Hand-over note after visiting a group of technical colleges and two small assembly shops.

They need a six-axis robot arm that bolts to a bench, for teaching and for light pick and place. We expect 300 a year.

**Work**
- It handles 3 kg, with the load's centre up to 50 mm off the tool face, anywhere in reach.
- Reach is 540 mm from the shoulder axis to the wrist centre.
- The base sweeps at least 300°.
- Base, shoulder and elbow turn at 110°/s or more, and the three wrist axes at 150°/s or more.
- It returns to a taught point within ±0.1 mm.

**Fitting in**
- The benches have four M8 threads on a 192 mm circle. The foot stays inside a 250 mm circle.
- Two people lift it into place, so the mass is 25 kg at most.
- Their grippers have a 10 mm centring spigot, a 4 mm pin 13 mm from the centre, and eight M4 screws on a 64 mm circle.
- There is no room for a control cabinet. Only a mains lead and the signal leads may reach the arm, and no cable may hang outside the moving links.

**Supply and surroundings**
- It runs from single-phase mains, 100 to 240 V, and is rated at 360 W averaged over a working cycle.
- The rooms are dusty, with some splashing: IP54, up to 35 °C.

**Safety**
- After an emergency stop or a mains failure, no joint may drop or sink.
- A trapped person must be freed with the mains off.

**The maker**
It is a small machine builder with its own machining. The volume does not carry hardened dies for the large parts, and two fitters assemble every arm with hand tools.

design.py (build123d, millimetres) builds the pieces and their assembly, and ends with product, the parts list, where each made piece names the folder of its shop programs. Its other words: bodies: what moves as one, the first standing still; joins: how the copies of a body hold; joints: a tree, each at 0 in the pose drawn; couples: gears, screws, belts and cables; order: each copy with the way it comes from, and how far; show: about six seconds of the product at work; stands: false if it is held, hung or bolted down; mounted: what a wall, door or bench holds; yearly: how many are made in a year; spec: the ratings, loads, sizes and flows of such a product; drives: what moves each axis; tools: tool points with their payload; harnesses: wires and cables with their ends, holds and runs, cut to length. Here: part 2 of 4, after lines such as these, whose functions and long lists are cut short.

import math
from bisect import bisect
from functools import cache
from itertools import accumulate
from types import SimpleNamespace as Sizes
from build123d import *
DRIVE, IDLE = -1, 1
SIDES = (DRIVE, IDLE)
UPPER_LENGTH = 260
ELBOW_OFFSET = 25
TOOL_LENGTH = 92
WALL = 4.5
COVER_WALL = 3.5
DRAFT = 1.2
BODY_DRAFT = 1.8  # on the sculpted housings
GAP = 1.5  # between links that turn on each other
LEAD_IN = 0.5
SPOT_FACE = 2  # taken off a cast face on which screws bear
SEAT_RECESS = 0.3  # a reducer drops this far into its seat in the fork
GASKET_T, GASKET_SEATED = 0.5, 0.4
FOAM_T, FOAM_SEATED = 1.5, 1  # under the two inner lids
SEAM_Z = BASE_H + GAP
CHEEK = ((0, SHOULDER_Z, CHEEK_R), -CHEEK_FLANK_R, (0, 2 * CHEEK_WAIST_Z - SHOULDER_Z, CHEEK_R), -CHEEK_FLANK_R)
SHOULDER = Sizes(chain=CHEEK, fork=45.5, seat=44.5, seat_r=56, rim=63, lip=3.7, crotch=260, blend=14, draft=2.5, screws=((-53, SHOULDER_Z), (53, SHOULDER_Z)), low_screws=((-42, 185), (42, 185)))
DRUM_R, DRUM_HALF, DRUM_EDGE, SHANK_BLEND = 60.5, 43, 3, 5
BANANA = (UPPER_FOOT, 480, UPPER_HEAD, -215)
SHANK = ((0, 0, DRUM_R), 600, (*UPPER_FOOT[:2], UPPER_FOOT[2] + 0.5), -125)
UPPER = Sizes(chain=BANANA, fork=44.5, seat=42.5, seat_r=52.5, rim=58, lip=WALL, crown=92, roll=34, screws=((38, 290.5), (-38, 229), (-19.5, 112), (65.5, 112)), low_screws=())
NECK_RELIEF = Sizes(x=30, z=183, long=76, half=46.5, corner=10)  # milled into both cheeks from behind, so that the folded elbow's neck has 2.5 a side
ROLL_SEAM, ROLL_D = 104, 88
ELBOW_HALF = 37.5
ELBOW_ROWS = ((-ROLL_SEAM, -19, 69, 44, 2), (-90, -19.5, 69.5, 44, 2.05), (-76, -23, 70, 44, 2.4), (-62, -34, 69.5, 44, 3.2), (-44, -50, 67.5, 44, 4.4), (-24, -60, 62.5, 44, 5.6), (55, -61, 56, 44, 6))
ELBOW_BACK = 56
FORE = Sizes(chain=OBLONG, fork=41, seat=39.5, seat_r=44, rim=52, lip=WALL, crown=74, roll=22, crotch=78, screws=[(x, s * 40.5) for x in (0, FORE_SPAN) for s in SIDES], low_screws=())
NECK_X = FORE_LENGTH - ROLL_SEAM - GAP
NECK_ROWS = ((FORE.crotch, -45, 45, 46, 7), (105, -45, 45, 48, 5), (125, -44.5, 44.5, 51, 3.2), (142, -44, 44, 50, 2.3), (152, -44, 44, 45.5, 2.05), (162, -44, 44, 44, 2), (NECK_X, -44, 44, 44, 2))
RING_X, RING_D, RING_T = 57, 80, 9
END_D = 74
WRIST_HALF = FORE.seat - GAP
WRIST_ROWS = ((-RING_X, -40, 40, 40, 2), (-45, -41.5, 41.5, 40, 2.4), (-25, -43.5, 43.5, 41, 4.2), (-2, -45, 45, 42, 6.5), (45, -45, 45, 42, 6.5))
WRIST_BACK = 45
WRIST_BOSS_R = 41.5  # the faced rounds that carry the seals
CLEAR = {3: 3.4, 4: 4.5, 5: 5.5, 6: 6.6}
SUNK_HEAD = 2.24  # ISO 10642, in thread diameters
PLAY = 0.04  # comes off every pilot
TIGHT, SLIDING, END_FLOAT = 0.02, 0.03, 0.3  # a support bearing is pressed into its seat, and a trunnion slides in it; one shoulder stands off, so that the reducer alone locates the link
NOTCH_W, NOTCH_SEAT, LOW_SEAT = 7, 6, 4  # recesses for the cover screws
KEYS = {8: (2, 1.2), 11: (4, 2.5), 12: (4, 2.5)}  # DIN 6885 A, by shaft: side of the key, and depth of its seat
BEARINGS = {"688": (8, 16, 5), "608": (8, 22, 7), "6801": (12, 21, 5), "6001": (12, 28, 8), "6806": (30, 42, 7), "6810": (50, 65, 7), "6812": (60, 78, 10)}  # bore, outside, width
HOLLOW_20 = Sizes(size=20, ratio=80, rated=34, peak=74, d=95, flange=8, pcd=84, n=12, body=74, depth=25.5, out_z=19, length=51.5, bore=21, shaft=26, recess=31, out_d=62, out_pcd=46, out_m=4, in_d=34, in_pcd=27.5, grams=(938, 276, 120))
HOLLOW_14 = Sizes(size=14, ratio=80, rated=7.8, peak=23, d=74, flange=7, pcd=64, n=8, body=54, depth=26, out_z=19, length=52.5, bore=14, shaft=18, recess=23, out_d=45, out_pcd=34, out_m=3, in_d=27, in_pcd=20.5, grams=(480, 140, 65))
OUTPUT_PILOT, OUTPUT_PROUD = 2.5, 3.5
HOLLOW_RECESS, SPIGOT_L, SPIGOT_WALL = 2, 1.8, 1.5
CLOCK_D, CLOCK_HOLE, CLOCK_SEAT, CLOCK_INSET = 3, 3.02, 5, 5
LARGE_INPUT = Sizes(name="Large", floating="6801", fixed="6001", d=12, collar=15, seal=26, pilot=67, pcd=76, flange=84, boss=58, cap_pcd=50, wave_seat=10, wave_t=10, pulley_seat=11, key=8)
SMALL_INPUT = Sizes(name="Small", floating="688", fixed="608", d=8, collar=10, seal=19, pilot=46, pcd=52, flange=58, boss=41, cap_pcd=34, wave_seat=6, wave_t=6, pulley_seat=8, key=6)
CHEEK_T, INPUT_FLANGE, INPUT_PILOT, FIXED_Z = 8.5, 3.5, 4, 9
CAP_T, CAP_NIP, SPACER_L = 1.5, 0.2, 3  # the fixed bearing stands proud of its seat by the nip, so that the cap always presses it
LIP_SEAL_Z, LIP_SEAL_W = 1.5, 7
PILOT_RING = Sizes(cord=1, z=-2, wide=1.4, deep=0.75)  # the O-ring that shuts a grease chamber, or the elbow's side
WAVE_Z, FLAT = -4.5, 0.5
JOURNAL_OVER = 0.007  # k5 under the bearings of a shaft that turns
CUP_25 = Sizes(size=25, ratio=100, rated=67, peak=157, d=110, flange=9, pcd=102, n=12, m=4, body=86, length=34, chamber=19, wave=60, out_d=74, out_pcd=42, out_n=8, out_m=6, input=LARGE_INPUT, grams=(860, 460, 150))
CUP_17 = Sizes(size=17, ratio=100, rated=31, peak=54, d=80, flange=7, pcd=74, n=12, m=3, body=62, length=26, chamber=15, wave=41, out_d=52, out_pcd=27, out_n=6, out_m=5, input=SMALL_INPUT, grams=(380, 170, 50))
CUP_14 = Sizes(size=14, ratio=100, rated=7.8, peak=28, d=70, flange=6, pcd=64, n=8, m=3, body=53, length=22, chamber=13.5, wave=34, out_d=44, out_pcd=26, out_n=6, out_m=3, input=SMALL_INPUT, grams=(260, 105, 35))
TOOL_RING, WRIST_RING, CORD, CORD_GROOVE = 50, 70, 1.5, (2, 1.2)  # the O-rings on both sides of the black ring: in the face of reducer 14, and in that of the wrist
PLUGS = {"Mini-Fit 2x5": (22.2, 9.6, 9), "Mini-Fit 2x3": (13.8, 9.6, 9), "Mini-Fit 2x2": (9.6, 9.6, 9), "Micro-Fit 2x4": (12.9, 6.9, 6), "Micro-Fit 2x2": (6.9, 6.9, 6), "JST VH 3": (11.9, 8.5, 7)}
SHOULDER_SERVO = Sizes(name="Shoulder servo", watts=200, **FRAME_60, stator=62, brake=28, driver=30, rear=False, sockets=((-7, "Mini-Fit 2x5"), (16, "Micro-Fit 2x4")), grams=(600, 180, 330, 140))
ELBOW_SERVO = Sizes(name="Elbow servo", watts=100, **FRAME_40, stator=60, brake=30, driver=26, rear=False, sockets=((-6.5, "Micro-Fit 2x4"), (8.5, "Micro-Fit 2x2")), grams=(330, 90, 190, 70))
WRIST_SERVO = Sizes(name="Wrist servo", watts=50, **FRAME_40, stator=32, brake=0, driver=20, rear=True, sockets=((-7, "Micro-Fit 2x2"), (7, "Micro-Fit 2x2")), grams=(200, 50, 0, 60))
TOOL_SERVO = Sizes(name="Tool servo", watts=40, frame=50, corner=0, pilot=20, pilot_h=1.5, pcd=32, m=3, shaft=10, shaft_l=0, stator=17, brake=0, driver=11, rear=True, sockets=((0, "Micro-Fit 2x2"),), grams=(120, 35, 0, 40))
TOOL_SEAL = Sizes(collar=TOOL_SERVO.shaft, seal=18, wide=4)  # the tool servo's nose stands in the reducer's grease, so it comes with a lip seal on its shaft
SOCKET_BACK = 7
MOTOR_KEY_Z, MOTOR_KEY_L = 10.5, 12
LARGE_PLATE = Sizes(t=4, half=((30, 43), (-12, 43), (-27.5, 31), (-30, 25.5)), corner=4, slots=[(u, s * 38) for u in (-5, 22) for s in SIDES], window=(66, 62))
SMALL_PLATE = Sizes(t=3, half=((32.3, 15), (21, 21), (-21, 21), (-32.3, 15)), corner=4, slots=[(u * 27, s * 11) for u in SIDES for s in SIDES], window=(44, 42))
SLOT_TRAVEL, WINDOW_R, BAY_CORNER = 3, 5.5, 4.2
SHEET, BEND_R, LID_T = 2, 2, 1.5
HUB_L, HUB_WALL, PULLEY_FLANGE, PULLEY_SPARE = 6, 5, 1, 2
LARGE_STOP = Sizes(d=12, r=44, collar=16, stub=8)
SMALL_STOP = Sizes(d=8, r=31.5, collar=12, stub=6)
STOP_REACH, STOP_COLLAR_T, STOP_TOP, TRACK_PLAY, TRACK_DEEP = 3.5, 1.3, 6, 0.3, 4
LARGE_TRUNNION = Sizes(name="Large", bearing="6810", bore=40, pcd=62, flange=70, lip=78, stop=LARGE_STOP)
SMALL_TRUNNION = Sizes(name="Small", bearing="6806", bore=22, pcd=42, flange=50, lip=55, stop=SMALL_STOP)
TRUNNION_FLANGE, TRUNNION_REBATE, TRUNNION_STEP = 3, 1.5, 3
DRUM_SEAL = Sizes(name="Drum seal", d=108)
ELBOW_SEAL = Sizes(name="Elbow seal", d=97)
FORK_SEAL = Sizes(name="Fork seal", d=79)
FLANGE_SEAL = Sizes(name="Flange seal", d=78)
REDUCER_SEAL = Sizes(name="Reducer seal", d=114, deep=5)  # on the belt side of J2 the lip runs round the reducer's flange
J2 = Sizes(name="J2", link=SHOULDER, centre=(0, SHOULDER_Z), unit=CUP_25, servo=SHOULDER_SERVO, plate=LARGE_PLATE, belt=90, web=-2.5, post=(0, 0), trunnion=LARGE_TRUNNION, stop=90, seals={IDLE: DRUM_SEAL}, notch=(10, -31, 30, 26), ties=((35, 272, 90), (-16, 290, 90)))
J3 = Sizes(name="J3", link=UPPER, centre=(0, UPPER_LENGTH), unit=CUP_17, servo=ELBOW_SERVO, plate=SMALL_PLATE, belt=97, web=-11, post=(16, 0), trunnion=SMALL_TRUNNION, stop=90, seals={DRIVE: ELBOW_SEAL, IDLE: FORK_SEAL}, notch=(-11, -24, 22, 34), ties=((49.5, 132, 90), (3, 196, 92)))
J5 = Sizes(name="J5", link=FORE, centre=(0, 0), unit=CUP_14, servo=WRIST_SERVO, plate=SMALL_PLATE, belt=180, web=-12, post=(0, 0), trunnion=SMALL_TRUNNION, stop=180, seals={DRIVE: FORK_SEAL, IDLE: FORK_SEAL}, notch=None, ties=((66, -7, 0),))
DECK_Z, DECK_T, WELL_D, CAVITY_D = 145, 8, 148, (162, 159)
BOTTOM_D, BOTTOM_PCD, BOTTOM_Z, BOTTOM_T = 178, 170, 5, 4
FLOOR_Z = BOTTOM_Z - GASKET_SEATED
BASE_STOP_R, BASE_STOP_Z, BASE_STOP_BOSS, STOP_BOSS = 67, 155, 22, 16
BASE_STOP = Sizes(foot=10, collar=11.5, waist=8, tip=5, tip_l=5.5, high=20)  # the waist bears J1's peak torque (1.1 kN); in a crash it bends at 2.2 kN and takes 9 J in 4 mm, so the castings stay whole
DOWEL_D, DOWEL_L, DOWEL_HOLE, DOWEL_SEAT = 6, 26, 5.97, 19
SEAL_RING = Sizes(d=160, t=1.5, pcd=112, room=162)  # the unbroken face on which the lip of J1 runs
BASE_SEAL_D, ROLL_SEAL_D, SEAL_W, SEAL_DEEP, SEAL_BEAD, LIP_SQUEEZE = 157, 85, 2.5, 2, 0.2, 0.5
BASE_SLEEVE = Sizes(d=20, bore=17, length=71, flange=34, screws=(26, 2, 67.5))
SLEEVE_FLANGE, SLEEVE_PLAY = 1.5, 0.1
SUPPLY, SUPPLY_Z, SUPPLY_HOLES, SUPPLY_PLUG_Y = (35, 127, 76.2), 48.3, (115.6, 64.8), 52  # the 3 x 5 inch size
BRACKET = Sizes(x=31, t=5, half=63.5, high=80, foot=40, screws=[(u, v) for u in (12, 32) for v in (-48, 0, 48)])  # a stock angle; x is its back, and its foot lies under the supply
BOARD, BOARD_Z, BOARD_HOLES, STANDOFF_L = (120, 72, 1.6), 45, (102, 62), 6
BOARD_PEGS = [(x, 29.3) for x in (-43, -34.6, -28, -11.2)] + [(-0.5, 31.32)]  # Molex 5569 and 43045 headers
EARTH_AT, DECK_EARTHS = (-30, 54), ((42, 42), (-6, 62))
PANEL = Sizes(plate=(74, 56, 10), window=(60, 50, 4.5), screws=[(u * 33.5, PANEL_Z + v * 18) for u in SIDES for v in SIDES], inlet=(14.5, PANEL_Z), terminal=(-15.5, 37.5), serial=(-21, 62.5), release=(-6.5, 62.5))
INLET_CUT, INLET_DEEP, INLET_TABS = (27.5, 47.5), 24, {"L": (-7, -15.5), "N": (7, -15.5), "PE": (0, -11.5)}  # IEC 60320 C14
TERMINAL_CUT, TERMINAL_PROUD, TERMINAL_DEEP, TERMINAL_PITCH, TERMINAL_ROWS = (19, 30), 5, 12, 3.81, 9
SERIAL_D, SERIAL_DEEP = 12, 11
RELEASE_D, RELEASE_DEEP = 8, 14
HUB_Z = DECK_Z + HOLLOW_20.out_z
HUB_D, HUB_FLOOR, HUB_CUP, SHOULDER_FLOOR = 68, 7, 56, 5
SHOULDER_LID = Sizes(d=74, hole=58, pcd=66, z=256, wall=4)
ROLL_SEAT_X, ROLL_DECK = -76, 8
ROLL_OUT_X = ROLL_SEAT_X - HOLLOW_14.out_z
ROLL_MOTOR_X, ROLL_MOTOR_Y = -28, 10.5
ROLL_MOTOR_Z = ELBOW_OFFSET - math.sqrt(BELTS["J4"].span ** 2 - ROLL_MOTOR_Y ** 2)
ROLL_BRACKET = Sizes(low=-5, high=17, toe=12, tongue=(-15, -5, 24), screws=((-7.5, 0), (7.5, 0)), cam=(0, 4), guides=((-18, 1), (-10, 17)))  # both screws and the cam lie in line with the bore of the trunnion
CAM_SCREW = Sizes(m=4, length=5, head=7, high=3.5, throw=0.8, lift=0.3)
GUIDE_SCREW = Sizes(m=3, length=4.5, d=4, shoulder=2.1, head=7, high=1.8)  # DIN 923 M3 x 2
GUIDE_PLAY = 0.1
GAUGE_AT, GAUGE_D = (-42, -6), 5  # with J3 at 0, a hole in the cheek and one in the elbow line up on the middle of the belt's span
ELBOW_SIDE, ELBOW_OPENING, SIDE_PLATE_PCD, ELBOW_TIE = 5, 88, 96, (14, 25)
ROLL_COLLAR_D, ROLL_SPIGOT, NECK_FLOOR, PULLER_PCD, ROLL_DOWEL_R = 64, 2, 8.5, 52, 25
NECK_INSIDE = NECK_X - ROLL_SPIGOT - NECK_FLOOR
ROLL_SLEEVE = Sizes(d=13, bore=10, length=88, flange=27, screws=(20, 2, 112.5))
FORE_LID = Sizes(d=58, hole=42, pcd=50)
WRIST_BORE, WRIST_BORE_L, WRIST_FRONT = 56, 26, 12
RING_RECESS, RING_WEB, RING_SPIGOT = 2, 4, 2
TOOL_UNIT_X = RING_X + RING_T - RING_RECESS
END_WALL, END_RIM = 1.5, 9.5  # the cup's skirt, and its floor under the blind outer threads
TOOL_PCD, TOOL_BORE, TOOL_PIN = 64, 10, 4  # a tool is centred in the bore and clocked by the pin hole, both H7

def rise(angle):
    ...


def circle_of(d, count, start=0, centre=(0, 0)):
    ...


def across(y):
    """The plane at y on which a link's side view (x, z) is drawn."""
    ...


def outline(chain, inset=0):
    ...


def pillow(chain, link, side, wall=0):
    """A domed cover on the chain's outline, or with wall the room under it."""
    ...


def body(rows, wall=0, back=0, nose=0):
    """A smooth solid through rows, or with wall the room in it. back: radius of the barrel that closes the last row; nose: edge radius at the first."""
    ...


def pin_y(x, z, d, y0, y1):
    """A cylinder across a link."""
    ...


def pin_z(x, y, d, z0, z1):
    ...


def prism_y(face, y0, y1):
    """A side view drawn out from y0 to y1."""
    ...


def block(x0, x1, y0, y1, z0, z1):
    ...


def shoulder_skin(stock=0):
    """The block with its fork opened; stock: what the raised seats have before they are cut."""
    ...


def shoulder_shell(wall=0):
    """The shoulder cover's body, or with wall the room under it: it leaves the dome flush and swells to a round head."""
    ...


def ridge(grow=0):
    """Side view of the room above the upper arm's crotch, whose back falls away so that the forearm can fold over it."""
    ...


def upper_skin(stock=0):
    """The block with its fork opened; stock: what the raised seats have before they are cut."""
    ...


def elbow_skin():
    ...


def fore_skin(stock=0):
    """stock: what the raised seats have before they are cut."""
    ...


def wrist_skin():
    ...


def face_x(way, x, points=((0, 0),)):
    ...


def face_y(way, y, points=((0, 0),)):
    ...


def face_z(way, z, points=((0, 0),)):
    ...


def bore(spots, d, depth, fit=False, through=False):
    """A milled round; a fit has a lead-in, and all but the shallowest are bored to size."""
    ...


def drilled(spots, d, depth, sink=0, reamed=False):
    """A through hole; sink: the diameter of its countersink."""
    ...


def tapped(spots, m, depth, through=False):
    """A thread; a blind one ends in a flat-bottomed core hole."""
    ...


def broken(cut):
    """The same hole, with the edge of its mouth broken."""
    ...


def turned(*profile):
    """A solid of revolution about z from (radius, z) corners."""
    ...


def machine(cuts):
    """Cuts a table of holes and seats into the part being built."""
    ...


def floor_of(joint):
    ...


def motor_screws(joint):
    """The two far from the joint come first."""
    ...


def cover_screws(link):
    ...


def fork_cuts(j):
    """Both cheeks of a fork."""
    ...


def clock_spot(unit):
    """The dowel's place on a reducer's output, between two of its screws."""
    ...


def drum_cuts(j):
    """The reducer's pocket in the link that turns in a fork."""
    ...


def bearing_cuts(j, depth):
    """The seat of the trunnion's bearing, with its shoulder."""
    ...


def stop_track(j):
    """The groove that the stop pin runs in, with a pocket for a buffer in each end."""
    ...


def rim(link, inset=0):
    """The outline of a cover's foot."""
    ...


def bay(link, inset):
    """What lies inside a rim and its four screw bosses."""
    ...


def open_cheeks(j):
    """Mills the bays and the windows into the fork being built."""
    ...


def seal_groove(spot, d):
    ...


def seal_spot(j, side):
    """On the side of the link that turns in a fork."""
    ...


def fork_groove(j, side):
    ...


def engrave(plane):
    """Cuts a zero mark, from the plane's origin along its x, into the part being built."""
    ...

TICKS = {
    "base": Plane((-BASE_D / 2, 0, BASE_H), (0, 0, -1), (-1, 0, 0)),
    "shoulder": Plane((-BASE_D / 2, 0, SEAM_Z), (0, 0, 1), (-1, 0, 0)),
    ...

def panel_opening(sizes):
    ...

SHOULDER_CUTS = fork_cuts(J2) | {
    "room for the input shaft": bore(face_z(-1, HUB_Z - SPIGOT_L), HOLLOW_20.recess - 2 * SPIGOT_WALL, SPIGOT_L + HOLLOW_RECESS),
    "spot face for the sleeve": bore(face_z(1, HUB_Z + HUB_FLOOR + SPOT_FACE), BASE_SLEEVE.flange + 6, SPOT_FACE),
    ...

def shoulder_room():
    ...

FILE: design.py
def make_shoulder():
    with BuildPart() as part:
        add(shoulder_skin())
        add([pin_z(0, 0, HUB_D, HUB_Z, SEAM_Z), pin_z(0, 0, HOLLOW_20.recess - PLAY, HUB_Z - SPIGOT_L, HUB_Z)])
        add(shoulder_room(), mode=Mode.SUBTRACT)
        for s in SIDES:  # the covers are let into the dome
            extrude(across(s * SHOULDER.rim) * outline(CHEEK, -0.4), amount=30, dir=(0, s, 0), mode=Mode.SUBTRACT)
        open_cheeks(J2)
        machine(SHOULDER_CUTS)
        engrave(TICKS["shoulder"])
        engrave(TICKS["cheek"])
    return part.part


# Upper arm

DRUM_SIDE = 9
UPPER_CUTS = fork_cuts(J3) | bearing_cuts(J2, DRUM_SIDE) | drum_cuts(J2) | {
    "seat for the reducer seal": bore([seal_spot(J2, DRIVE)], REDUCER_SEAL.d, REDUCER_SEAL.deep),
    "hole for the belt gauge": drilled(face_y(DRIVE, -floor_of(J3), [(GAUGE_AT[0], UPPER_LENGTH + GAUGE_AT[1])]), GAUGE_D, CHEEK_T + SEAT_RECESS),
}


def neck_relief():
    r = NECK_RELIEF
    with BuildSketch(Plane.YZ.offset(r.x)) as floor:
        with Locations((0, r.z)):
            RectangleRounded(2 * r.half, r.long, r.corner)
    return floor.sketch.face()


def upper_room():
    with BuildPart() as room:
        add(prism_y(outline(SHANK, WALL + 0.7), WALL - DRUM_HALF, DRUM_HALF - WALL))
        add(prism_y(outline(BANANA, WALL - 0.5), -UPPER.fork, UPPER.fork))
        add(prism_y(ridge(WALL), -60, 60), mode=Mode.SUBTRACT)
        add(pin_y(0, 0, CUP_25.body + 2 + 2 * WALL, -60, J2.web), mode=Mode.SUBTRACT)
        add(pin_y(0, 0, CUP_25.d + 2 + 2 * WALL, -60, CUP_25.flange + 1 + WALL - SHOULDER.seat), mode=Mode.SUBTRACT)
        add(pin_y(0, 0, 2 * DRUM_R - WALL, DRUM_HALF - DRUM_SIDE, 60), mode=Mode.SUBTRACT)
    return room.part


def make_upper_arm():
    with BuildPart() as part:
        add(upper_skin())
        add(upper_room(), mode=Mode.SUBTRACT)
        open_cheeks(J3)
        extrude(neck_relief(), amount=60, dir=(1, 0, 0), mode=Mode.SUBTRACT)
        add(fork_groove(J2, IDLE), mode=Mode.SUBTRACT)
        extrude(across(DRUM_HALF) * stop_track(J2), amount=TRACK_DEEP, dir=(0, -1, 0), mode=Mode.SUBTRACT)
        machine(UPPER_CUTS)
        engrave(TICKS["drum"])
    return part.part


# Elbow

ROLL_AXIS = (0, ELBOW_OFFSET)
ROLL_BEARING = BEARINGS["6812"]
ROLL_SEAT_DEEP = ROLL_BEARING[2] + END_FLOAT
ELBOW_WEB = J3.web + UPPER.seat - CUP_17.length
ELBOW_CUTS = {
    "side opening": bore(face_y(IDLE, ELBOW_HALF), ELBOW_OPENING, ELBOW_SIDE, fit=True),
    "side plate threads": tapped(face_y(IDLE, ELBOW_HALF, circle_of(SIDE_PLATE_PCD, 6, 30)), 3, 6.2),
    "bracket and tie mount threads": tapped(face_y(IDLE, J3.web, [*ROLL_BRACKET.screws, *ROLL_BRACKET.guides, ELBOW_TIE]), 3, ELBOW_WEB + OUTPUT_PILOT, through=True),
    "cam thread": tapped(face_y(IDLE, J3.web, [ROLL_BRACKET.cam]), CAM_SCREW.m, ELBOW_WEB, through=True),
    "roll bearing seat": bore(face_x(-1, -ROLL_SEAM, [ROLL_AXIS]), ROLL_BEARING[1] + SLIDING, ROLL_SEAT_DEEP, fit=True),  # the outer ring slides, and comes out with the roll shaft
    "room for the roll reducer": bore(face_x(-1, ROLL_SEAT_DEEP - ROLL_SEAM, [ROLL_AXIS]), HOLLOW_14.d + 1, ROLL_SEAM + ROLL_SEAT_X - ROLL_SEAT_DEEP),
    "roll reducer seat": bore(face_x(-1, ROLL_SEAT_X, [ROLL_AXIS]), HOLLOW_14.body + PLAY, ROLL_DECK, fit=True, through=True),
    "roll reducer threads": tapped(face_x(-1, ROLL_SEAT_X, circle_of(HOLLOW_14.pcd, HOLLOW_14.n, 22.5, ROLL_AXIS)), 3, 5.8),
} | drum_cuts(J3) | {"way for the belt gauge": bore(face_y(DRIVE, GAP - UPPER.seat, [GAUGE_AT]), GAUGE_D, 11, through=True)}


def elbow_room():
    with BuildPart() as room:
        add(body(ELBOW_ROWS, WALL, back=ELBOW_BACK))
        add(block(ROLL_SEAT_X + ROLL_DECK, 100, ELBOW_SIDE - ELBOW_HALF, ELBOW_HALF - ELBOW_SIDE, -100, 100), mode=Mode.INTERSECT)
        add(pin_y(0, 0, CUP_17.body + 10, -60, J3.web), mode=Mode.SUBTRACT)
        add([pin_y(*at, d + 10, -60, CUP_17.flange + 5 - UPPER.seat) for at, d in (((0, 0), CUP_17.d), (GAUGE_AT, GAUGE_D))], mode=Mode.SUBTRACT)
    return room.part


def elbow_bosses(stock=0):
    """The seat for the side plate, and its match on the belt side."""
    boss = turned((0, 0), (UPPER.seat_r - 0.2, 0), (UPPER.seat_r - 0.2 + 18 * rise(DRAFT), -18), (0, -18))
    return [face_y(DRIVE, GAP - UPPER.seat)[0] * boss, face_y(IDLE, ELBOW_HALF + stock)[0] * boss]


def make_elbow_housing():
    with BuildPart() as part:
        add(elbow_skin())
        add(elbow_bosses())
        add([elbow_room(), fork_groove(J3, DRIVE)], mode=Mode.SUBTRACT)
        machine(ELBOW_CUTS)
        engrave(TICKS["elbow"])
    return part.part


SIDE_PLATE_T, SIDE_PLATE_SPIGOT, SIDE_PLATE_HUB = UPPER.seat - GAP - ELBOW_HALF, 4, (50, 8.5)
SIDE_RING_Z = SIDE_PLATE_T - PILOT_RING.z
SIDE_GROOVE = ELBOW_OPENING - 2 * PILOT_RING.deep, SIDE_RING_Z - PILOT_RING.wide / 2, SIDE_RING_Z + PILOT_RING.wide / 2
SIDE_PLATE_CUTS = {"screw holes": drilled(face_z(-1, 0, circle_of(SIDE_PLATE_PCD, 6, 30)), CLEAR[3], SIDE_PLATE_T, sink=SUNK_HEAD * 3)}


def side_plate_profile():
    """Outside and inside, from the outer face."""
    (_, outer, wide), (hub, long), c = BEARINGS["6806"], SIDE_PLATE_HUB, LEAD_IN
    spigot, step = (ELBOW_OPENING - PLAY) / 2, SIDE_PLATE_T + SIDE_PLATE_SPIGOT
    return ([(UPPER.seat_r, 0), (UPPER.seat_r, SIDE_PLATE_T), (spigot, SIDE_PLATE_T), (spigot, step - c), (spigot - c, step), (hub / 2, step), (hub / 2, long)],
            [(outer / 2 + c, 0), ((outer - TIGHT) / 2, c), ((outer - TIGHT) / 2, wide), (outer / 2 - 2, wide), (outer / 2 - 2, long)])


def round_part(profile, cuts=None):
    """A turned piece from its outside and inside, with its holes."""
    outside, inside = profile
    with BuildPart() as part:
        with BuildSketch(Plane.XZ):
            Polygon(*outside, *inside[::-1], align=None)
        revolve(axis=Axis.Z)
        machine(cuts or {})
    return part.part


def make_elbow_side_plate():
    with BuildPart() as part:
        add(round_part(side_plate_profile(), SIDE_PLATE_CUTS))
        extrude(stop_track(J3), amount=TRACK_DEEP, dir=(0, 0, 1), mode=Mode.SUBTRACT)
        add([seal_groove(face_z(-1, 0)[0], J3.seals[IDLE].d), tube(ELBOW_OPENING, *SIDE_GROOVE)], mode=Mode.SUBTRACT)
    return part.part


# Forearm

ROLL_SCREWS = [spot for k, spot in enumerate(circle_of(HOLLOW_14.out_pcd, 8)) if k % 4]  # the other two hold the roll shaft alone, before the forearm comes
FORE_CUTS = fork_cuts(J5) | {
    "blind motor plate threads": tapped(motor_screws(J5)[2:], 3, 6),
    "roll shaft pilot": bore(face_x(1, NECK_X), ROLL_COLLAR_D, ROLL_SPIGOT, fit=True),
    "spot face for sleeve and screws": bore(face_x(-1, NECK_INSIDE - SPOT_FACE), FORE_LID.hole - 2, SPOT_FACE),
    "dowel hole": drilled(face_x(1, NECK_X - ROLL_SPIGOT, [(ROLL_DOWEL_R, 0)]), CLOCK_HOLE, NECK_FLOOR + SPOT_FACE, reamed=True),
    "sleeve seat": drilled(face_x(1, NECK_X - ROLL_SPIGOT), ROLL_SLEEVE.d, NECK_FLOOR, reamed=True),
    "output screw holes": drilled(face_x(1, NECK_X - ROLL_SPIGOT, ROLL_SCREWS), CLEAR[3], NECK_FLOOR),
    "sleeve threads": tapped(face_x(1, NECK_X - ROLL_SPIGOT, circle_of(*ROLL_SLEEVE.screws)), 3, NECK_FLOOR, through=True),
    "way for the driver": bore(face_x(-1, FORE.crotch), FORE_LID.hole, WALL, through=True),
    "lid threads": tapped(face_x(-1, FORE.crotch, circle_of(FORE_LID.pcd, 4, 45)), 3, WALL, through=True),
}


def fore_room():
    return body(NECK_ROWS, WALL) & block(FORE.crotch + WALL, NECK_INSIDE - SPOT_FACE, -FORE.fork, FORE.fork, -60, 60)


def make_forearm():
    with BuildPart() as part:
        add(fore_skin())
        add([fore_room(), seal_groove(face_x(1, NECK_X)[0], ROLL_SEAL_D)], mode=Mode.SUBTRACT)
        open_cheeks(J5)
        machine(FORE_CUTS)
        engrave(TICKS["forearm"])
    return part.part


# Wrist

TOOL_UNIT_SCREWS = circle_of(CUP_14.pcd, CUP_14.n, 22.5)
WRIST_CUTS = bearing_cuts(J5, DRUM_SIDE) | drum_cuts(J5) | {
    "motor bore": bore(face_x(-1, -RING_X), WRIST_BORE, WRIST_BORE_L, fit=True),
    "tool reducer threads": tapped(face_x(-1, -RING_X, TOOL_UNIT_SCREWS), 3, 8),
}


def wrist_room():
    with BuildPart() as room:
        add(body(WRIST_ROWS, WALL, back=WRIST_BACK))
        add(block(WRIST_FRONT - RING_X, 60, DRUM_SIDE - WRIST_HALF, WRIST_HALF - DRUM_SIDE, -60, 60), mode=Mode.INTERSECT)
        add(pin_y(0, 0, CUP_14.body + 10, -60, J5.web), mode=Mode.SUBTRACT)
    return room.part


def wrist_ring_groove():
    (wide, deep), middle = CORD_GROOVE, WRIST_RING + CORD
    return face_x(-1, -RING_X)[0] * tube(middle + wide, middle - wide, -deep, 0)


def wrist_bosses(stock=0):
    return [seal_spot(J5, s) * turned((0, stock), (WRIST_BOSS_R - stock * rise(BODY_DRAFT), stock), (WRIST_BOSS_R + DRUM_SIDE * rise(BODY_DRAFT), -DRUM_SIDE), (0, -DRUM_SIDE)) for s in SIDES]


def make_wrist_housing():
    with BuildPart() as part:
        add(wrist_skin())
        add(wrist_bosses())
        add([wrist_room(), *(fork_groove(J5, s) for s in SIDES)], mode=Mode.SUBTRACT)
        add(wrist_ring_groove(), mode=Mode.SUBTRACT)
        extrude(across(WRIST_HALF) * stop_track(J5), amount=TRACK_DEEP, dir=(0, -1, 0), mode=Mode.SUBTRACT)
        machine(WRIST_CUTS)
    return part.part


# Covers and their gaskets

def cover_dome(link, side, wall=0):
    if link is not SHOULDER:
        return pillow(link.chain, link, side, wall)
    with BuildPart() as dome:
        add(shoulder_shell(wall))
        split(bisect_by=Plane((0, link.rim, SEAM_Z), z_dir=(0, -rise(DRAFT), 1)))
    return dome.part


def cover_room(link, side):
    """The hollow of a cover, less its four bosses."""
    with BuildSketch() as bosses:
        add(rim(link, -3))
        add(bay(link, COVER_WALL - 0.8), mode=Mode.SUBTRACT)
    return cover_dome(link, side, COVER_WALL).cut(prism_y(bosses.face(), side * (link.rim - 5), side * 110))


def notches(link):
    """The screws' recesses and the heights of their floors; those high on the flank run out through it."""
    found = []
    for x, z in cover_screws(link):
        cx, cz, _ = min(link.chain[::2], key=lambda c: math.hypot(x - c[0], z - c[1]))
        with BuildSketch() as notch:
            with Locations(Pos(x, z) * Rot(0, 0, math.degrees(math.atan2(z - cz, x - cx)))):
                Circle(NOTCH_W / 2)
                if (x, z) in link.screws:
                    SlotCenterPoint((4, 0), (8, 0), NOTCH_W)
        found.append((notch.face(), NOTCH_SEAT if (x, z) in link.screws else LOW_SEAT))
    return found


def cover_cuts(link, side):
    return {"screw holes": drilled(face_y(-side, side * (link.rim + GASKET_SEATED), cover_screws(link)), CLEAR[3], NOTCH_SEAT)}


def cover(link, side):
    with BuildPart() as part:
        add(cover_dome(link, side))
        add(cover_room(link, side), mode=Mode.SUBTRACT)
        for notch, seat in notches(link):
            extrude(across(side * (link.rim + GASKET_SEATED + seat)) * notch, amount=40, dir=(0, side, 0), mode=Mode.SUBTRACT)
        machine(cover_cuts(link, side))
    return part.part


def make_shoulder_cover():
    return cover(SHOULDER, IDLE)


def make_upper_belt_cover():
    return cover(UPPER, DRIVE)


def make_upper_cable_cover():
    return cover(UPPER, IDLE)


def make_forearm_cover():
    return cover(FORE, IDLE)


def gasket(link):
    with BuildPart() as part:
        with BuildSketch():
            add(rim(link, 0.2))
            add(bay(link, link.lip), mode=Mode.SUBTRACT)
            with Locations(*cover_screws(link)):
                Circle(CLEAR[3] / 2, mode=Mode.SUBTRACT)
        extrude(amount=GASKET_T)
    return part.part


def make_shoulder_gasket():
    return gasket(SHOULDER)


def make_upper_gasket():
    return gasket(UPPER)


def make_forearm_gasket():
    return gasket(FORE)


# Turned pieces; a profile is the outside and the inside as (radius, z), both from the lowest z up

def bearing_top(i):
    return FIXED_Z + BEARINGS[i.fixed][2]


def pulley_z(i):
    return bearing_top(i) + SPACER_L


def input_housing_profile(i):
    c, pilot, flange, top = LEAD_IN, (i.pilot - PLAY) / 2, CHEEK_T + INPUT_FLANGE, bearing_top(i) - CAP_NIP
    floating, fixed = (BEARINGS[number][1] / 2 + 0.005 for number in (i.floating, i.fixed))
    return ([(pilot - c, -INPUT_PILOT), (pilot, c - INPUT_PILOT), (pilot, CHEEK_T), (i.flange / 2, CHEEK_T), (i.flange / 2, flange), (i.boss / 2, flange), (i.boss / 2, top)],
            [(floating + 0.3, -INPUT_PILOT), (floating, 0.3 - INPUT_PILOT), (floating, LIP_SEAL_Z), (i.seal / 2, LIP_SEAL_Z), (i.seal / 2, FIXED_Z - 0.3), (i.seal / 2 + 0.3, FIXED_Z),
             (fixed, FIXED_Z), (fixed, top - 0.3), (fixed + 0.3, top)])


def input_housing_cuts(i):
    return {"screw holes": drilled(face_z(1, CHEEK_T + INPUT_FLANGE, circle_of(i.pcd, 4, 45)), CLEAR[3], INPUT_FLANGE),
            "cap threads": tapped(face_z(1, bearing_top(i) - CAP_NIP, circle_of(i.cap_pcd, 4)), 3, 7)}


def pilot_groove(i):
    """Diameter of its floor, and its two flanks."""
    return i.pilot - 2 * PILOT_RING.deep, PILOT_RING.z - PILOT_RING.wide / 2, PILOT_RING.z + PILOT_RING.wide / 2


def input_housing(i):
    with BuildPart() as part:
        add(round_part(input_housing_profile(i), input_housing_cuts(i)))
        add(tube(i.pilot, *pilot_groove(i)), mode=Mode.SUBTRACT)
    return part.part


def make_large_input_housing():
    return input_housing(LARGE_INPUT)


def make_small_input_housing():
    return input_housing(SMALL_INPUT)


def shaft_tip(i):
    return WAVE_Z - i.wave_t + 0.2


def shaft_end(i):
    return pulley_z(i) + i.pulley_seat - 0.2


def input_shaft_profile(i):
    c, seat, journal, end, collar, top = 0.3, i.wave_seat / 2 - 0.01, (i.d + JOURNAL_OVER) / 2, i.d / 2 - 0.005, BEARINGS[i.floating][2] - INPUT_PILOT, bearing_top(i)
    return ([(seat - c, shaft_tip(i)), (seat, shaft_tip(i) + c), (seat, WAVE_Z), (journal - 0.1, WAVE_Z), (journal, WAVE_Z + c), (journal, collar), (i.collar / 2 - c, collar), (i.collar / 2, collar + 1),
             (i.collar / 2, FIXED_Z), (journal, FIXED_Z), (journal, top), (end, top + 1), (end, shaft_end(i) - c), (end - c, shaft_end(i))],
            [(0, shaft_tip(i)), (0, shaft_end(i))])


def input_shaft_cuts(i):
    return {"end threads": tapped(face_z(-1, shaft_tip(i)) + face_z(1, shaft_end(i)), 3, 7)}


def wave_flat(i):
    """Height, start and end of the flat for the wave generator."""
    return i.wave_seat / 2 - FLAT, shaft_tip(i) - 1, WAVE_Z - 0.5


def key_floor(d, z):
    """The middle of a key's seat in a shaft along z."""
    return Plane((d / 2 - KEYS[d][1], 0, z), (0, 0, 1), (1, 0, 0))


def pulley_key_floor(i):
    return key_floor(i.d, (pulley_z(i) + shaft_end(i)) / 2 - 0.3)


def make_key(side, length):
    with BuildPart() as part:
        with BuildSketch():
            SlotOverall(length, side)
        extrude(amount=side)
    return part.part


def input_shaft(i):
    x, z0, z1 = wave_flat(i)
    with BuildPart() as part:
        add(round_part(input_shaft_profile(i), input_shaft_cuts(i)))
        add([block(x, 10, -10, 10, z0, z1), pulley_key_floor(i) * make_key(KEYS[i.d][0], i.key)], mode=Mode.SUBTRACT)
    return part.part


def make_large_input_shaft():
    return input_shaft(LARGE_INPUT)


def make_small_input_shaft():
    return input_shaft(SMALL_INPUT)


def trunnion_profile(t):
    """z = 0 under the flange; both mouths flare for the cable."""
    (d, _, wide), c, step = BEARINGS[t.bearing], LEAD_IN, END_FLOAT - CHEEK_T - GAP
    tip, journal, pilot, r = step - END_FLOAT - wide, (d - SLIDING) / 2, (d + TRUNNION_STEP - PLAY) / 2, t.bore / 2
    return ([(journal - c, tip), (journal, tip + c), (journal, step), (pilot - 0.3, step), (pilot, step + 0.3), (pilot, 0), (t.flange / 2, 0), (t.flange / 2, TRUNNION_REBATE),
             (t.lip / 2, TRUNNION_REBATE), (t.lip / 2, TRUNNION_FLANGE)],
            [(r + 1, tip), (r, tip + 1), (r, TRUNNION_FLANGE - 3), (r + 0.8, TRUNNION_FLANGE - 1), (r + 2.5, TRUNNION_FLANGE)])


def trunnion_cuts(t):
    return {"screw holes": drilled(face_z(1, TRUNNION_FLANGE, circle_of(t.pcd, 4, 45)), CLEAR[3], TRUNNION_FLANGE)}


def make_large_trunnion():
    return round_part(trunnion_profile(LARGE_TRUNNION), trunnion_cuts(LARGE_TRUNNION))


def make_small_trunnion():
    return round_part(trunnion_profile(SMALL_TRUNNION), trunnion_cuts(SMALL_TRUNNION))


def stop_pin_profile(s):
    """z = 0 under the collar; the stub is for drawing the pin out."""
    c, r, tip = 0.3, (s.d - SLIDING) / 2, -CHEEK_T - GAP - STOP_REACH
    return ([(r - c, tip), (r, tip + c), (r, 0), (s.collar / 2, 0), (s.collar / 2, STOP_COLLAR_T), (s.stub / 2, STOP_COLLAR_T), (s.stub / 2, STOP_TOP - c), (s.stub / 2 - c, STOP_TOP)],
            [(0, tip), (0, STOP_TOP)])


def make_large_stop_pin():
    return round_part(stop_pin_profile(LARGE_STOP))


def make_small_stop_pin():
    return round_part(stop_pin_profile(SMALL_STOP))


def base_stop_pin_profile():
    """z = 0 under the collar. The foot is pressed into the deck, and is driven out from below once the pin is bent."""
    s, c, foot, low = BASE_STOP, LEAD_IN, BASE_STOP.foot / 2 + 0.015, DECK_Z - DECK_T - BASE_STOP_Z
    return ([(foot - c, low), (foot, low + 2 * c), (foot, 0), (s.collar / 2, 0), (s.collar / 2, 1), (s.waist / 2 + c, 1), (s.waist / 2, 1 + c), (s.waist / 2, s.high - s.tip_l - 3),
             (s.tip / 2, s.high - s.tip_l + c), (s.tip / 2, s.high - 0.3), (s.tip / 2 - 0.3, s.high)],
            [(0, low), (0, s.high)])


def make_base_stop_pin():
    return round_part(base_stop_pin_profile())


ROLL_SHAFT_L = ROLL_SEAM + GAP + ROLL_SPIGOT + ROLL_OUT_X
ROLL_SHAFT_CUTS = {
    "screw holes": drilled(face_z(1, ROLL_SHAFT_L, circle_of(HOLLOW_14.out_pcd, 8)), CLEAR[3], ROLL_SHAFT_L),
    "counterbores": bore(face_z(1, ROLL_SHAFT_L, circle_of(HOLLOW_14.out_pcd, 2)), 6, 4.5),
    "dowel hole": drilled(face_z(1, ROLL_SHAFT_L, [(ROLL_DOWEL_R, 0)]), CLOCK_D - TIGHT, ROLL_SHAFT_L, reamed=True),
    "puller threads": tapped(face_z(1, ROLL_SHAFT_L, circle_of(PULLER_PCD, 2, 90)), 4, 8),
}

def roll_shaft_profile():
    """z = 0 on the reducer's output."""
    c, journal, collar, step = LEAD_IN, (ROLL_BEARING[0] + JOURNAL_OVER) / 2, (ROLL_COLLAR_D - PLAY) / 2, ROLL_SEAM + ROLL_OUT_X
    spigot, way = (HOLLOW_14.recess - PLAY) / 2, HOLLOW_14.recess / 2 - SPIGOT_WALL
    return ([(spigot - 0.2, -SPIGOT_L), (spigot, 0.2 - SPIGOT_L), (spigot, 0), (journal - c, 0), (journal, c), (journal, step), (collar, step), (collar, ROLL_SHAFT_L - c), (collar - c, ROLL_SHAFT_L)],
            [(way, -SPIGOT_L), (way, ROLL_SHAFT_L)])


def make_roll_shaft():
    return round_part(roll_shaft_profile(), ROLL_SHAFT_CUTS)


def sleeve_profile(s):
    """z = 0 under the flange; keeps the cable off the reducer's spinning bore."""
    r, way, c = (s.d - SLEEVE_PLAY) / 2, s.bore / 2, 0.3
    return ([(r - c, -s.length), (r, c - s.length), (r, 0), (s.flange / 2, 0), (s.flange / 2, SLEEVE_FLANGE)],
            [(way + 2 * c, -s.length), (way, 2 * c - s.length), (way, SLEEVE_FLANGE - 2 * c), (way + 2 * c, SLEEVE_FLANGE)])


def sleeve_cuts(s):
    return {"screw holes": drilled(face_z(1, SLEEVE_FLANGE, circle_of(*s.screws[:2])), CLEAR[3], SLEEVE_FLANGE)}


def make_base_sleeve():
    return round_part(sleeve_profile(BASE_SLEEVE), sleeve_cuts(BASE_SLEEVE))


def make_roll_sleeve():
    return round_part(sleeve_profile(ROLL_SLEEVE), sleeve_cuts(ROLL_SLEEVE))


RING_FRONT = face_z(-1, -RING_RECESS)[0]
RING_CUTS = {
    "reducer screw holes": drilled(face_z(-1, 0, TOOL_UNIT_SCREWS), CLEAR[3], RING_T - RING_RECESS),
    "motor screw holes": drilled(face_z(-1, 0, circle_of(TOOL_SERVO.pcd, 4, 45)), CLEAR[3], RING_WEB, sink=SUNK_HEAD * 3),
}


def ring_profile():
    """z = 0 on the tool reducer's face, running back into the wrist."""
    c, back, spigot, recess, room, pilot = LEAD_IN, RING_T - RING_RECESS, (WRIST_BORE - PLAY) / 2, (CUP_14.d + PLAY) / 2, TOOL_SERVO.frame / 2 + 0.5, (TOOL_SERVO.pilot + PLAY) / 2
    return ([(RING_D / 2 - 0.3, -RING_RECESS), (RING_D / 2, 0.3 - RING_RECESS), (RING_D / 2, back), (spigot, back), (spigot, back + RING_SPIGOT - c), (spigot - c, back + RING_SPIGOT)],
            [(recess + 0.3, -RING_RECESS), (recess, 0.3 - RING_RECESS), (recess, 0), (pilot, 0), (pilot, RING_WEB), (room, RING_WEB), (room, back + RING_SPIGOT)])


def make_adapter_ring():
    with BuildPart() as part:
        add(round_part(ring_profile(), RING_CUTS))
        add(seal_groove(RING_FRONT, FLANGE_SEAL.d), mode=Mode.SUBTRACT)
    return part.part


TOOL_FACE = TOOL_UNIT_X - TOOL_LENGTH
END_FLOOR = -TOOL_FACE - CUP_14.length
END_SINK_D, END_SINK = 6.5, 3.2  # DIN 974-1 counterbore for M3
END_CUTS = {
    "counterbores": broken(bore(face_z(-1, TOOL_FACE, circle_of(CUP_14.out_pcd, 6, 30)), END_SINK_D, END_SINK)),
    "screw holes": drilled(face_z(-1, TOOL_FACE + END_SINK, circle_of(CUP_14.out_pcd, 6, 30)), CLEAR[3], END_FLOOR - END_SINK),
    "inner tool threads": broken(tapped(face_z(-1, TOOL_FACE, circle_of(CUP_14.out_pcd, 6)[1:]), 4, END_FLOOR, through=True)),
    "pin hole": broken(drilled(face_z(-1, TOOL_FACE, circle_of(CUP_14.out_pcd, 1)), TOOL_PIN, END_FLOOR, reamed=True)),
    "outer tool threads": broken(tapped(face_z(-1, TOOL_FACE, circle_of(TOOL_PCD, 8, 22.5)), 4, 7)),
}


def end_profile():
    """The polished cup over the tool reducer, in the adapter ring's coordinates."""
    skirt, floor, pilot, room, ledge = -RING_RECESS - GAP, -CUP_14.length, (CUP_14.out_d + PLAY) / 2, CUP_14.body / 2 + 1.5, TOOL_FACE + END_RIM
    return ([(END_D / 2 - 1, TOOL_FACE), (END_D / 2, TOOL_FACE + 1), (END_D / 2, skirt)],
            [(TOOL_BORE / 2 + LEAD_IN, TOOL_FACE), (TOOL_BORE / 2, TOOL_FACE + LEAD_IN), (TOOL_BORE / 2, floor), (pilot, floor), (pilot, floor + 1), (room, floor + 1), (room, ledge),
             (END_D / 2 - END_WALL, ledge), (END_D / 2 - END_WALL, skirt)])


def make_tool_flange():
    return round_part(end_profile(), END_CUTS)


# Moulded seals of the six joints

def face_seal(d, lean=1.4):
    """Two beads hold it in its groove below z = 0. Beads and lip are drawn into what they press on."""
    foot, tip = (d - SEAL_W) / 2, GAP + LIP_SQUEEZE
    outer, inner = ([(foot + s * 0.6, -SEAL_DEEP), (foot + s * (SEAL_W / 2 + SEAL_BEAD), -SEAL_DEEP / 2), (foot + s * 0.7, 0), (foot + lean + s * 0.55, tip)] for s in (1, -1))
    return round_part((outer, inner))


def make_base_seal():
    return face_seal(BASE_SEAL_D)


def make_roll_seal():
    return face_seal(ROLL_SEAL_D)


def make_drum_seal():
    return face_seal(DRUM_SEAL.d)


def make_elbow_seal():
    return face_seal(ELBOW_SEAL.d)


def make_fork_seal():
    return face_seal(FORK_SEAL.d)


def make_flange_seal():
    """Its lip runs on the polished end of the flange's skirt."""
    return face_seal(FLANGE_SEAL.d, -1.4)


def make_reducer_seal():
    """z = 0 at the mouth of its seat. Bead and lip are drawn into what they press on."""
    seat, shaft, floor = REDUCER_SEAL.d / 2, CUP_25.d / 2, -REDUCER_SEAL.deep
    return round_part(([(seat - 0.3, floor), (seat + SEAL_BEAD, floor + 1), (seat, floor + 2.5), (shaft + 0.8, -0.5)], [(shaft + 0.6, floor), (shaft + 0.5, floor + 2.5), (shaft - 0.25, -0.5)]))


# Sheet pieces

def punch(d, points):
    with Locations(*points):
        Circle(d / 2, mode=Mode.SUBTRACT)


def disc(d, t, holes, centre=0):
    with BuildPart() as part:
        with BuildSketch() as face:
            Circle(d / 2)
            punch(CLEAR[3], holes)
            if centre:
                punch(centre, [(0, 0)])
        extrude(face.sketch, amount=t)
    return part.part


def make_seal_ring():
    with BuildPart() as part:
        add(disc(SEAL_RING.d, SEAL_RING.t, circle_of(SEAL_RING.pcd, 4, 45), HUB_D + 0.4))
        with Locations((-BASE_STOP_R, 0)):
            Hole(CLEAR[DOWEL_D] / 2)
    return part.part


def bearing_cap(i):
    return disc(i.boss, CAP_T, circle_of(i.cap_pcd, 4), BEARINGS[i.fixed][1] - 3)


def make_large_bearing_cap():
    return bearing_cap(LARGE_INPUT)


def make_small_bearing_cap():
    return bearing_cap(SMALL_INPUT)


def make_shoulder_lid():
    return disc(SHOULDER_LID.d, LID_T, circle_of(SHOULDER_LID.pcd, 4, 45))


def make_forearm_lid():
    return disc(FORE_LID.d, LID_T, circle_of(FORE_LID.pcd, 4, 45))


def lid_gasket(lid):
    return disc(lid.d, FOAM_T, circle_of(lid.pcd, 4, 45), lid.hole)


def make_shoulder_lid_gasket():
    return lid_gasket(SHOULDER_LID)


def make_forearm_lid_gasket():
    return lid_gasket(FORE_LID)


BOTTOM_CUTS = {
    "screw holes": drilled(face_z(-1, 0, circle_of(BOTTOM_PCD, 6, 15)), CLEAR[3], BOTTOM_T, sink=SUNK_HEAD * 3),
    "bracket screw holes": drilled(face_z(-1, 0, [(BRACKET.x - u, v) for u, v in BRACKET.screws]), CLEAR[4], BOTTOM_T, sink=SUNK_HEAD * 4),
    "earth stud hole": drilled(face_z(-1, 0, [EARTH_AT]), 4, BOTTOM_T),
}


def make_bottom_lid():
    with BuildPart() as part:
        add(pin_z(0, 0, BOTTOM_D, 0, BOTTOM_T))
        machine(BOTTOM_CUTS)
    return part.part


def make_bottom_gasket():
    return disc(BOTTOM_D, GASKET_T, circle_of(BOTTOM_PCD, 6, 15), CAVITY_D[0])


def make_panel_gasket():
    with BuildPart() as part:
        with BuildSketch():
            add(panel_opening(PANEL.plate))
            add(panel_opening(PANEL.window), mode=Mode.SUBTRACT)
            punch(CLEAR[3], PANEL.screws)
        extrude(amount=GASKET_T)
    return part.part


def motor_plate(plate, servo):
    with BuildPart() as part:
        with BuildSketch() as face:
            Polygon(*plate.half, *((u, -v) for u, v in plate.half[::-1]), align=None)
            fillet(face.vertices(), plate.corner)
            punch(servo.pilot + 0.3, [(0, 0)])
            punch(CLEAR[servo.m], circle_of(servo.pcd, 4, 45))
            with Locations(*plate.slots):
                SlotCenterToCenter(SLOT_TRAVEL, CLEAR[servo.m], mode=Mode.SUBTRACT)
        extrude(amount=plate.t)
    return part.part


def make_large_motor_plate():
    return motor_plate(LARGE_PLATE, SHOULDER_SERVO)


def make_small_motor_plate():
    return motor_plate(SMALL_PLATE, ELBOW_SERVO)


def make_connector_plate():
    with BuildPart() as part:
        with BuildSketch():
            add(panel_opening(PANEL.plate))
            punch(CLEAR[3], PANEL.screws)
            punch(SERIAL_D + 0.2, [PANEL.serial])
            punch(RELEASE_D + 0.2, [PANEL.release])
            for at, cut in ((PANEL.inlet, INLET_CUT), (PANEL.terminal, TERMINAL_CUT)):
                with Locations(at):
                    RectangleRounded(*cut, 1, mode=Mode.SUBTRACT)
        extrude(amount=LID_T)
    return part.part


def roll_bracket_leaves():
    """The motor's leaf as (y, z) and the foot as (x, z), each up to the bend."""
    b, half, bend = ROLL_BRACKET, WRIST_SERVO.frame / 2, J3.web + SHEET + BEND_R
    y, z = ROLL_MOTOR_Y, ROLL_MOTOR_Z
    with BuildSketch() as leaf:
        Polygon((y - half, z - half), (y + half, z - half), (y + half, z + half), (bend + 12, b.high), (bend, b.high), (bend, z + half), (y - half, z + half), align=None)
        fillet(leaf.vertices().group_by(Axis.Y)[0], 4)
        punch(WRIST_SERVO.pilot + 0.3, [(y, z)])
        punch(CLEAR[3], circle_of(WRIST_SERVO.pcd, 4, 45, (y, z)))
    with BuildSketch() as foot:
        left, right, tip = b.tongue
        Polygon((ROLL_MOTOR_X + BEND_R, b.low), (b.toe, b.low), (b.toe, tip - b.toe + right), (right, tip), (left, tip), (left - tip + b.high, b.high), (ROLL_MOTOR_X + BEND_R, b.high), align=None)
        for spots, wide in ((b.screws, CLEAR[3]), (b.guides, GUIDE_SCREW.d + GUIDE_PLAY)):
            with Locations(*spots):
                SlotCenterToCenter(SLOT_TRAVEL, wide, rotation=90, mode=Mode.SUBTRACT)
        with Locations(b.cam):
            SlotCenterToCenter(2 * CAM_SCREW.throw, CAM_SCREW.head + GUIDE_PLAY, mode=Mode.SUBTRACT)
    return leaf.face(), foot.face()


def make_roll_motor_bracket():
    (leaf, foot), b = roll_bracket_leaves(), ROLL_BRACKET
    with BuildPart() as part:
        extrude(Plane.YZ.offset(ROLL_MOTOR_X) * leaf, amount=SHEET, dir=(-1, 0, 0))
        extrude(across(J3.web) * foot, amount=SHEET, dir=(0, 1, 0))
        with BuildSketch(Plane((ROLL_MOTOR_X + BEND_R, J3.web + SHEET + BEND_R, b.low))):
            Circle(BEND_R + SHEET)
            Circle(BEND_R, mode=Mode.SUBTRACT)
            Rectangle(10, 10, align=Align.MAX, mode=Mode.INTERSECT)
        extrude(amount=b.high - b.low)
    return part.part


def corners(size, centre=(0, 0)):
    return [(centre[0] + u * size[0] / 2, centre[1] + v * size[1] / 2) for u in SIDES for v in SIDES]


BRACKET_CUTS = {
    "supply screw holes": drilled(face_x(-1, 0, corners(SUPPLY_HOLES, (0, SUPPLY_Z - FLOOR_Z))), CLEAR[3], BRACKET.t),
    "board threads": tapped(face_x(-1, 0, corners(BOARD_HOLES, (0, BOARD_Z - FLOOR_Z))), 3, BRACKET.t, through=True),
    "foot threads": tapped(face_z(-1, 0, BRACKET.screws), 4, BRACKET.t, through=True),
}


def make_electronics_bracket():
    b = BRACKET
    with BuildPart() as part:
        with BuildSketch(Plane.XZ):
            Polygon((0, 0), (b.foot, 0), (b.foot, b.t), (b.t, b.t), (b.t, b.high), (0, b.high), align=None)
        extrude(amount=b.half, both=True)
        machine(BRACKET_CUTS)
    return part.part


def make_control_board():
    with BuildPart() as part:
        with BuildSketch():
            Rectangle(*BOARD[:2])
            punch(3.2, corners(BOARD_HOLES))
            punch(3, BOARD_PEGS)
        extrude(amount=BOARD[2])
    return part.part


# Bought reducers

def tube(outer, inner, z0, z1):
    return round_part(([(outer / 2, z0), (outer / 2, z1)], [(inner / 2, z0), (inner / 2, z1)]))


def threads(spots, m, depth):
    return tapped(spots, m, depth, through=True)


def hollow_input_z(u):
    return u.out_z + 1 - u.length


def hollow_threads(u):
    return threads(face_z(1, u.out_z, circle_of(u.out_pcd, 8)), u.out_m, 1.5 * u.out_m), threads(face_z(-1, hollow_input_z(u), circle_of(u.in_pcd, 6)), 3, 4.5)


def make_hollow_housing(u):
    r, top, shaft, out = u.body / 2, u.out_z - 1, u.shaft / 2 + 0.45, u.out_d / 2 + 0.45
    return round_part(([(r - 0.8, -u.depth), (r, 0.8 - u.depth), (r, 0), (u.d / 2, 0), (u.d / 2, u.flange), (r, u.flange), (r, top - 0.8), (r - 0.8, top)], [(shaft, -u.depth), (shaft, 2), (out, 2), (out, top)]),
                      {"holes": drilled(face_z(1, u.flange, circle_of(u.pcd, u.n)), 3.5, u.flange)})


def make_hollow_output(u):
    r, shaft, floor = u.out_d / 2, u.shaft / 2 + 0.45, u.out_z - HOLLOW_RECESS
    return round_part(([(r, 2.3), (r, u.out_z - LEAD_IN), (r - LEAD_IN, u.out_z)], [(shaft, 2.3), (shaft, floor), (u.recess / 2, floor), (u.recess / 2, u.out_z)]), {"threads": hollow_threads(u)[0]})


def make_hollow_input(u):
    low, step, top = hollow_input_z(u), -u.depth - 0.4, u.out_z + 1
    return round_part(([(u.in_d / 2, low), (u.in_d / 2, step), (u.shaft / 2, step), (u.shaft / 2, top)], [(u.bore / 2, low), (u.bore / 2, top)]), {"threads": hollow_threads(u)[1]})


def cup_threads(u):
    """In the flange and in the output. Size 14 has plain holes between its threads."""
    return (threads(face_z(1, 0, circle_of(u.pcd, u.n, 180 / u.n)), u.m, u.flange),
            threads(face_z(-1, -u.length, circle_of(u.out_pcd, u.out_n, 180 / u.out_n)), u.out_m, u.length - u.chamber - 2))


def make_circular_spline(u):
    """With the outer ring of the crossed roller bearing."""
    low, out, teeth, pilot, recess = OUTPUT_PROUD - u.length, u.out_d / 2 + 0.1, u.wave / 2 + 0.8, u.input.pilot / 2, -INPUT_PILOT - 0.3
    with BuildPart() as part:
        add(round_part(([(u.body / 2, low), (u.body / 2, -u.flange), (u.d / 2, -u.flange), (u.d / 2, -0.3), (u.d / 2 - 0.3, 0)],
                        [(out, low), (out, -u.chamber), (teeth, -u.chamber), (teeth, recess), (pilot, recess), (pilot, -LEAD_IN), (pilot + 0.3, 0)]), {"threads": cup_threads(u)[0]}))
        if u is CUP_14:
            add(tube(TOOL_RING + 3.6, TOOL_RING - 0.6, -0.8 * CORD, 0), mode=Mode.SUBTRACT)
            machine({"holes": drilled(face_z(1, 0, circle_of(u.pcd, u.n)), CLEAR[3], u.flange)})
    return part.part


def make_flexspline(u):
    """The thin cup with the output flange."""
    floor, cup = -u.chamber - 0.2, u.wave / 2 + 0.1
    return round_part(([(u.out_d / 2, -u.length), (u.out_d / 2, floor), (cup + 0.6, floor), (cup + 0.6, WAVE_Z)], [(5, -u.length), (5, 4 - u.length), (0, 4 - u.length), (0, floor), (cup, floor), (cup, WAVE_Z)]),
                      {"threads": cup_threads(u)[1], "dowel hole": drilled(face_z(-1, -u.length, clock_spot(u)), CLOCK_D - TIGHT, CLOCK_SEAT)})


def make_wave_generator(u):
    i = u.input
    with BuildPart() as part:
        add(tube(u.wave, i.wave_seat, WAVE_Z - i.wave_t, WAVE_Z))
        add(tube(0.92 * u.wave, 0.78 * u.wave, WAVE_Z - 1.5, WAVE_Z), mode=Mode.SUBTRACT)  # ball track
        add(block(i.wave_seat / 2 - FLAT + 0.02, i.wave_seat, -4, 4, WAVE_Z - i.wave_t, WAVE_Z - 1))  # flat in the bore
    return part.part


# Bought servos; z = 0 on the mounting face

def servo_case(s, z0, z1):
    with BuildPart() as part:
        with BuildSketch(Plane.XY.offset(z0)) as face:
            if s.corner:
                Rectangle(s.frame, s.frame)
                chamfer(face.vertices(), s.corner)
            else:
                Circle(s.frame / 2)
        extrude(amount=z1 - z0)
    return part.part


def servo_threads(s):
    return threads(face_z(1, 0, circle_of(s.pcd, 4, 45)), s.m, 2 * s.m)


def make_stator(s):
    with BuildPart() as part:
        add(servo_case(s, -s.stator, 0))
        add(pin_z(0, 0, s.pilot, 0, s.pilot_h))
        add([pin_z(0, 0, s.shaft + 0.1, -10, 10), pin_z(0, 0, s.frame / 2 + 0.6, -s.stator, -6)], mode=Mode.SUBTRACT)
        if s is TOOL_SERVO:
            add(pin_z(0, 0, TOOL_SEAL.seal, s.pilot_h - TOOL_SEAL.wide, s.pilot_h), mode=Mode.SUBTRACT)
        machine({"threads": servo_threads(s)})
    return part.part


def make_rotor(s):
    """Shaft, magnets and the encoder's disc."""
    tail = -s.stator - s.brake
    with BuildPart() as part:
        add([pin_z(0, 0, s.frame / 2, 1 - s.stator, -6.2), pin_z(0, 0, 6, tail - 1, -7), pin_z(0, 0, s.frame / 2, tail - 2.5, tail - 1)])
        if s is TOOL_SERVO:  # carries the wave generator
            x, z0, z1 = wave_flat(SMALL_INPUT)
            add([pin_z(0, 0, s.shaft, -7, RING_WEB - WAVE_Z), pin_z(0, 0, SMALL_INPUT.wave_seat - 0.02, 0, RING_WEB - shaft_tip(SMALL_INPUT))])
            add(block(x, 10, -10, 10, RING_WEB - z0, RING_WEB - z1), mode=Mode.SUBTRACT)
            machine({"thread": TOOL_SHAFT_THREAD})
        else:
            add(pin_z(0, 0, s.shaft, -7, s.shaft_l))
            add(key_floor(s.shaft, MOTOR_KEY_Z) * make_key(KEYS[s.shaft][0], MOTOR_KEY_L), mode=Mode.SUBTRACT)
    return part.part


TOOL_SHAFT_THREAD = threads(face_z(1, RING_WEB - shaft_tip(SMALL_INPUT)), 3, 7)


def make_brake(s):
    with BuildPart() as part:
        add(servo_case(s, -s.stator - s.brake, -s.stator))
        Hole(3.2)
    return part.part


def servo_sockets(s):
    """The mouth of each socket, x along its row, with its plug."""
    end = -s.stator - s.brake - s.driver
    return [(face_z(-1, end, [(0, v)])[0] if s.rear else face_x(1, s.frame / 2, [(v, end + SOCKET_BACK)])[0], plug) for v, plug in s.sockets]


def open_sockets(sockets):
    for mouth, plug in sockets:
        long, wide, deep = PLUGS[plug]
        with Locations(mouth):
            Box(long + 0.4, wide + 0.4, 2 * deep + 0.4, mode=Mode.SUBTRACT)


def make_driver(s):
    """The end cap with the absolute encoder and the drive board."""
    top = -s.stator - s.brake
    with BuildPart() as part:
        add(servo_case(s, top - s.driver, top))
        add(pin_z(0, 0, s.frame / 2 + 1, top - 3, top), mode=Mode.SUBTRACT)
        open_sockets(servo_sockets(s))
    return part.part


# Bought belts and pulleys

def tip_radius(form, teeth):
    return teeth * form.pitch / (2 * math.pi) - form.land


def pulley(form, teeth, start, wide):
    with BuildPart() as part:
        with BuildSketch(Plane.XY.offset(start)):
            Circle(tip_radius(form, teeth))
            with PolarLocations(tip_radius(form, teeth) - form.sunk, teeth):
                Circle(form.groove, mode=Mode.SUBTRACT)
        extrude(amount=wide)
    return part.part


def key_top(d):
    return d / 2 + KEYS[d][0] - KEYS[d][1]


def keyed_bore(d):
    return [pin_z(0, 0, d + 0.02, 0, 30), block(0, key_top(d) + 0.2, -KEYS[d][0] / 2 - 0.005, KEYS[d][0] / 2 + 0.005, 0, 30)]


def hub_threads(d):
    """One set screw bears on the key, the other on the shaft."""
    return threads(face_x(1, d / 2 + HUB_WALL, [(0, HUB_L / 2)]) + face_y(1, d / 2 + HUB_WALL, [(0, HUB_L / 2)]), 3, HUB_WALL + 0.5)


def make_hub_pulley(form, teeth, d):
    face = form.width + 1
    with BuildPart() as part:
        add([pulley(form, teeth, HUB_L + PULLEY_FLANGE, face), pin_z(0, 0, d + 2 * HUB_WALL, 0, HUB_L)])
        add([pin_z(0, 0, 2 * tip_radius(form, teeth) + 3.5, z, z + PULLEY_FLANGE) for z in (HUB_L, HUB_L + PULLEY_FLANGE + face)])
        add(keyed_bore(d), mode=Mode.SUBTRACT)
        machine({"threads": hub_threads(d)})
    return part.part


def make_plain_pulley(belt, i):
    with BuildPart() as part:
        add(pulley(belt.form, belt.large, 0, belt.form.width + PULLEY_SPARE))
        add([*keyed_bore(i.d), pin_z(0, 0, i.d + 5, i.pulley_seat, 30)], mode=Mode.SUBTRACT)
    return part.part


RING_PULLEY_WEB = {20: 8, 14: 6}


def ring_pulley_middle(u, belt):
    return (belt.form.width + PULLEY_SPARE) / 2 - RING_PULLEY_WEB[u.size]


def make_ring_pulley(u, belt):
    """Screwed to a hollow reducer's input end, which lies at z = 0."""
    web = RING_PULLEY_WEB[u.size]
    with BuildPart() as part:
        add(pulley(belt.form, belt.large, -web, belt.form.width + PULLEY_SPARE))
        add([pin_z(0, 0, u.in_d + PLAY, 0, 10), pin_z(0, 0, u.bore, -web, 0)], mode=Mode.SUBTRACT)
        machine({"holes": drilled(face_z(1, 0, circle_of(u.in_pcd, 6)), CLEAR[3], web)})
    return part.part
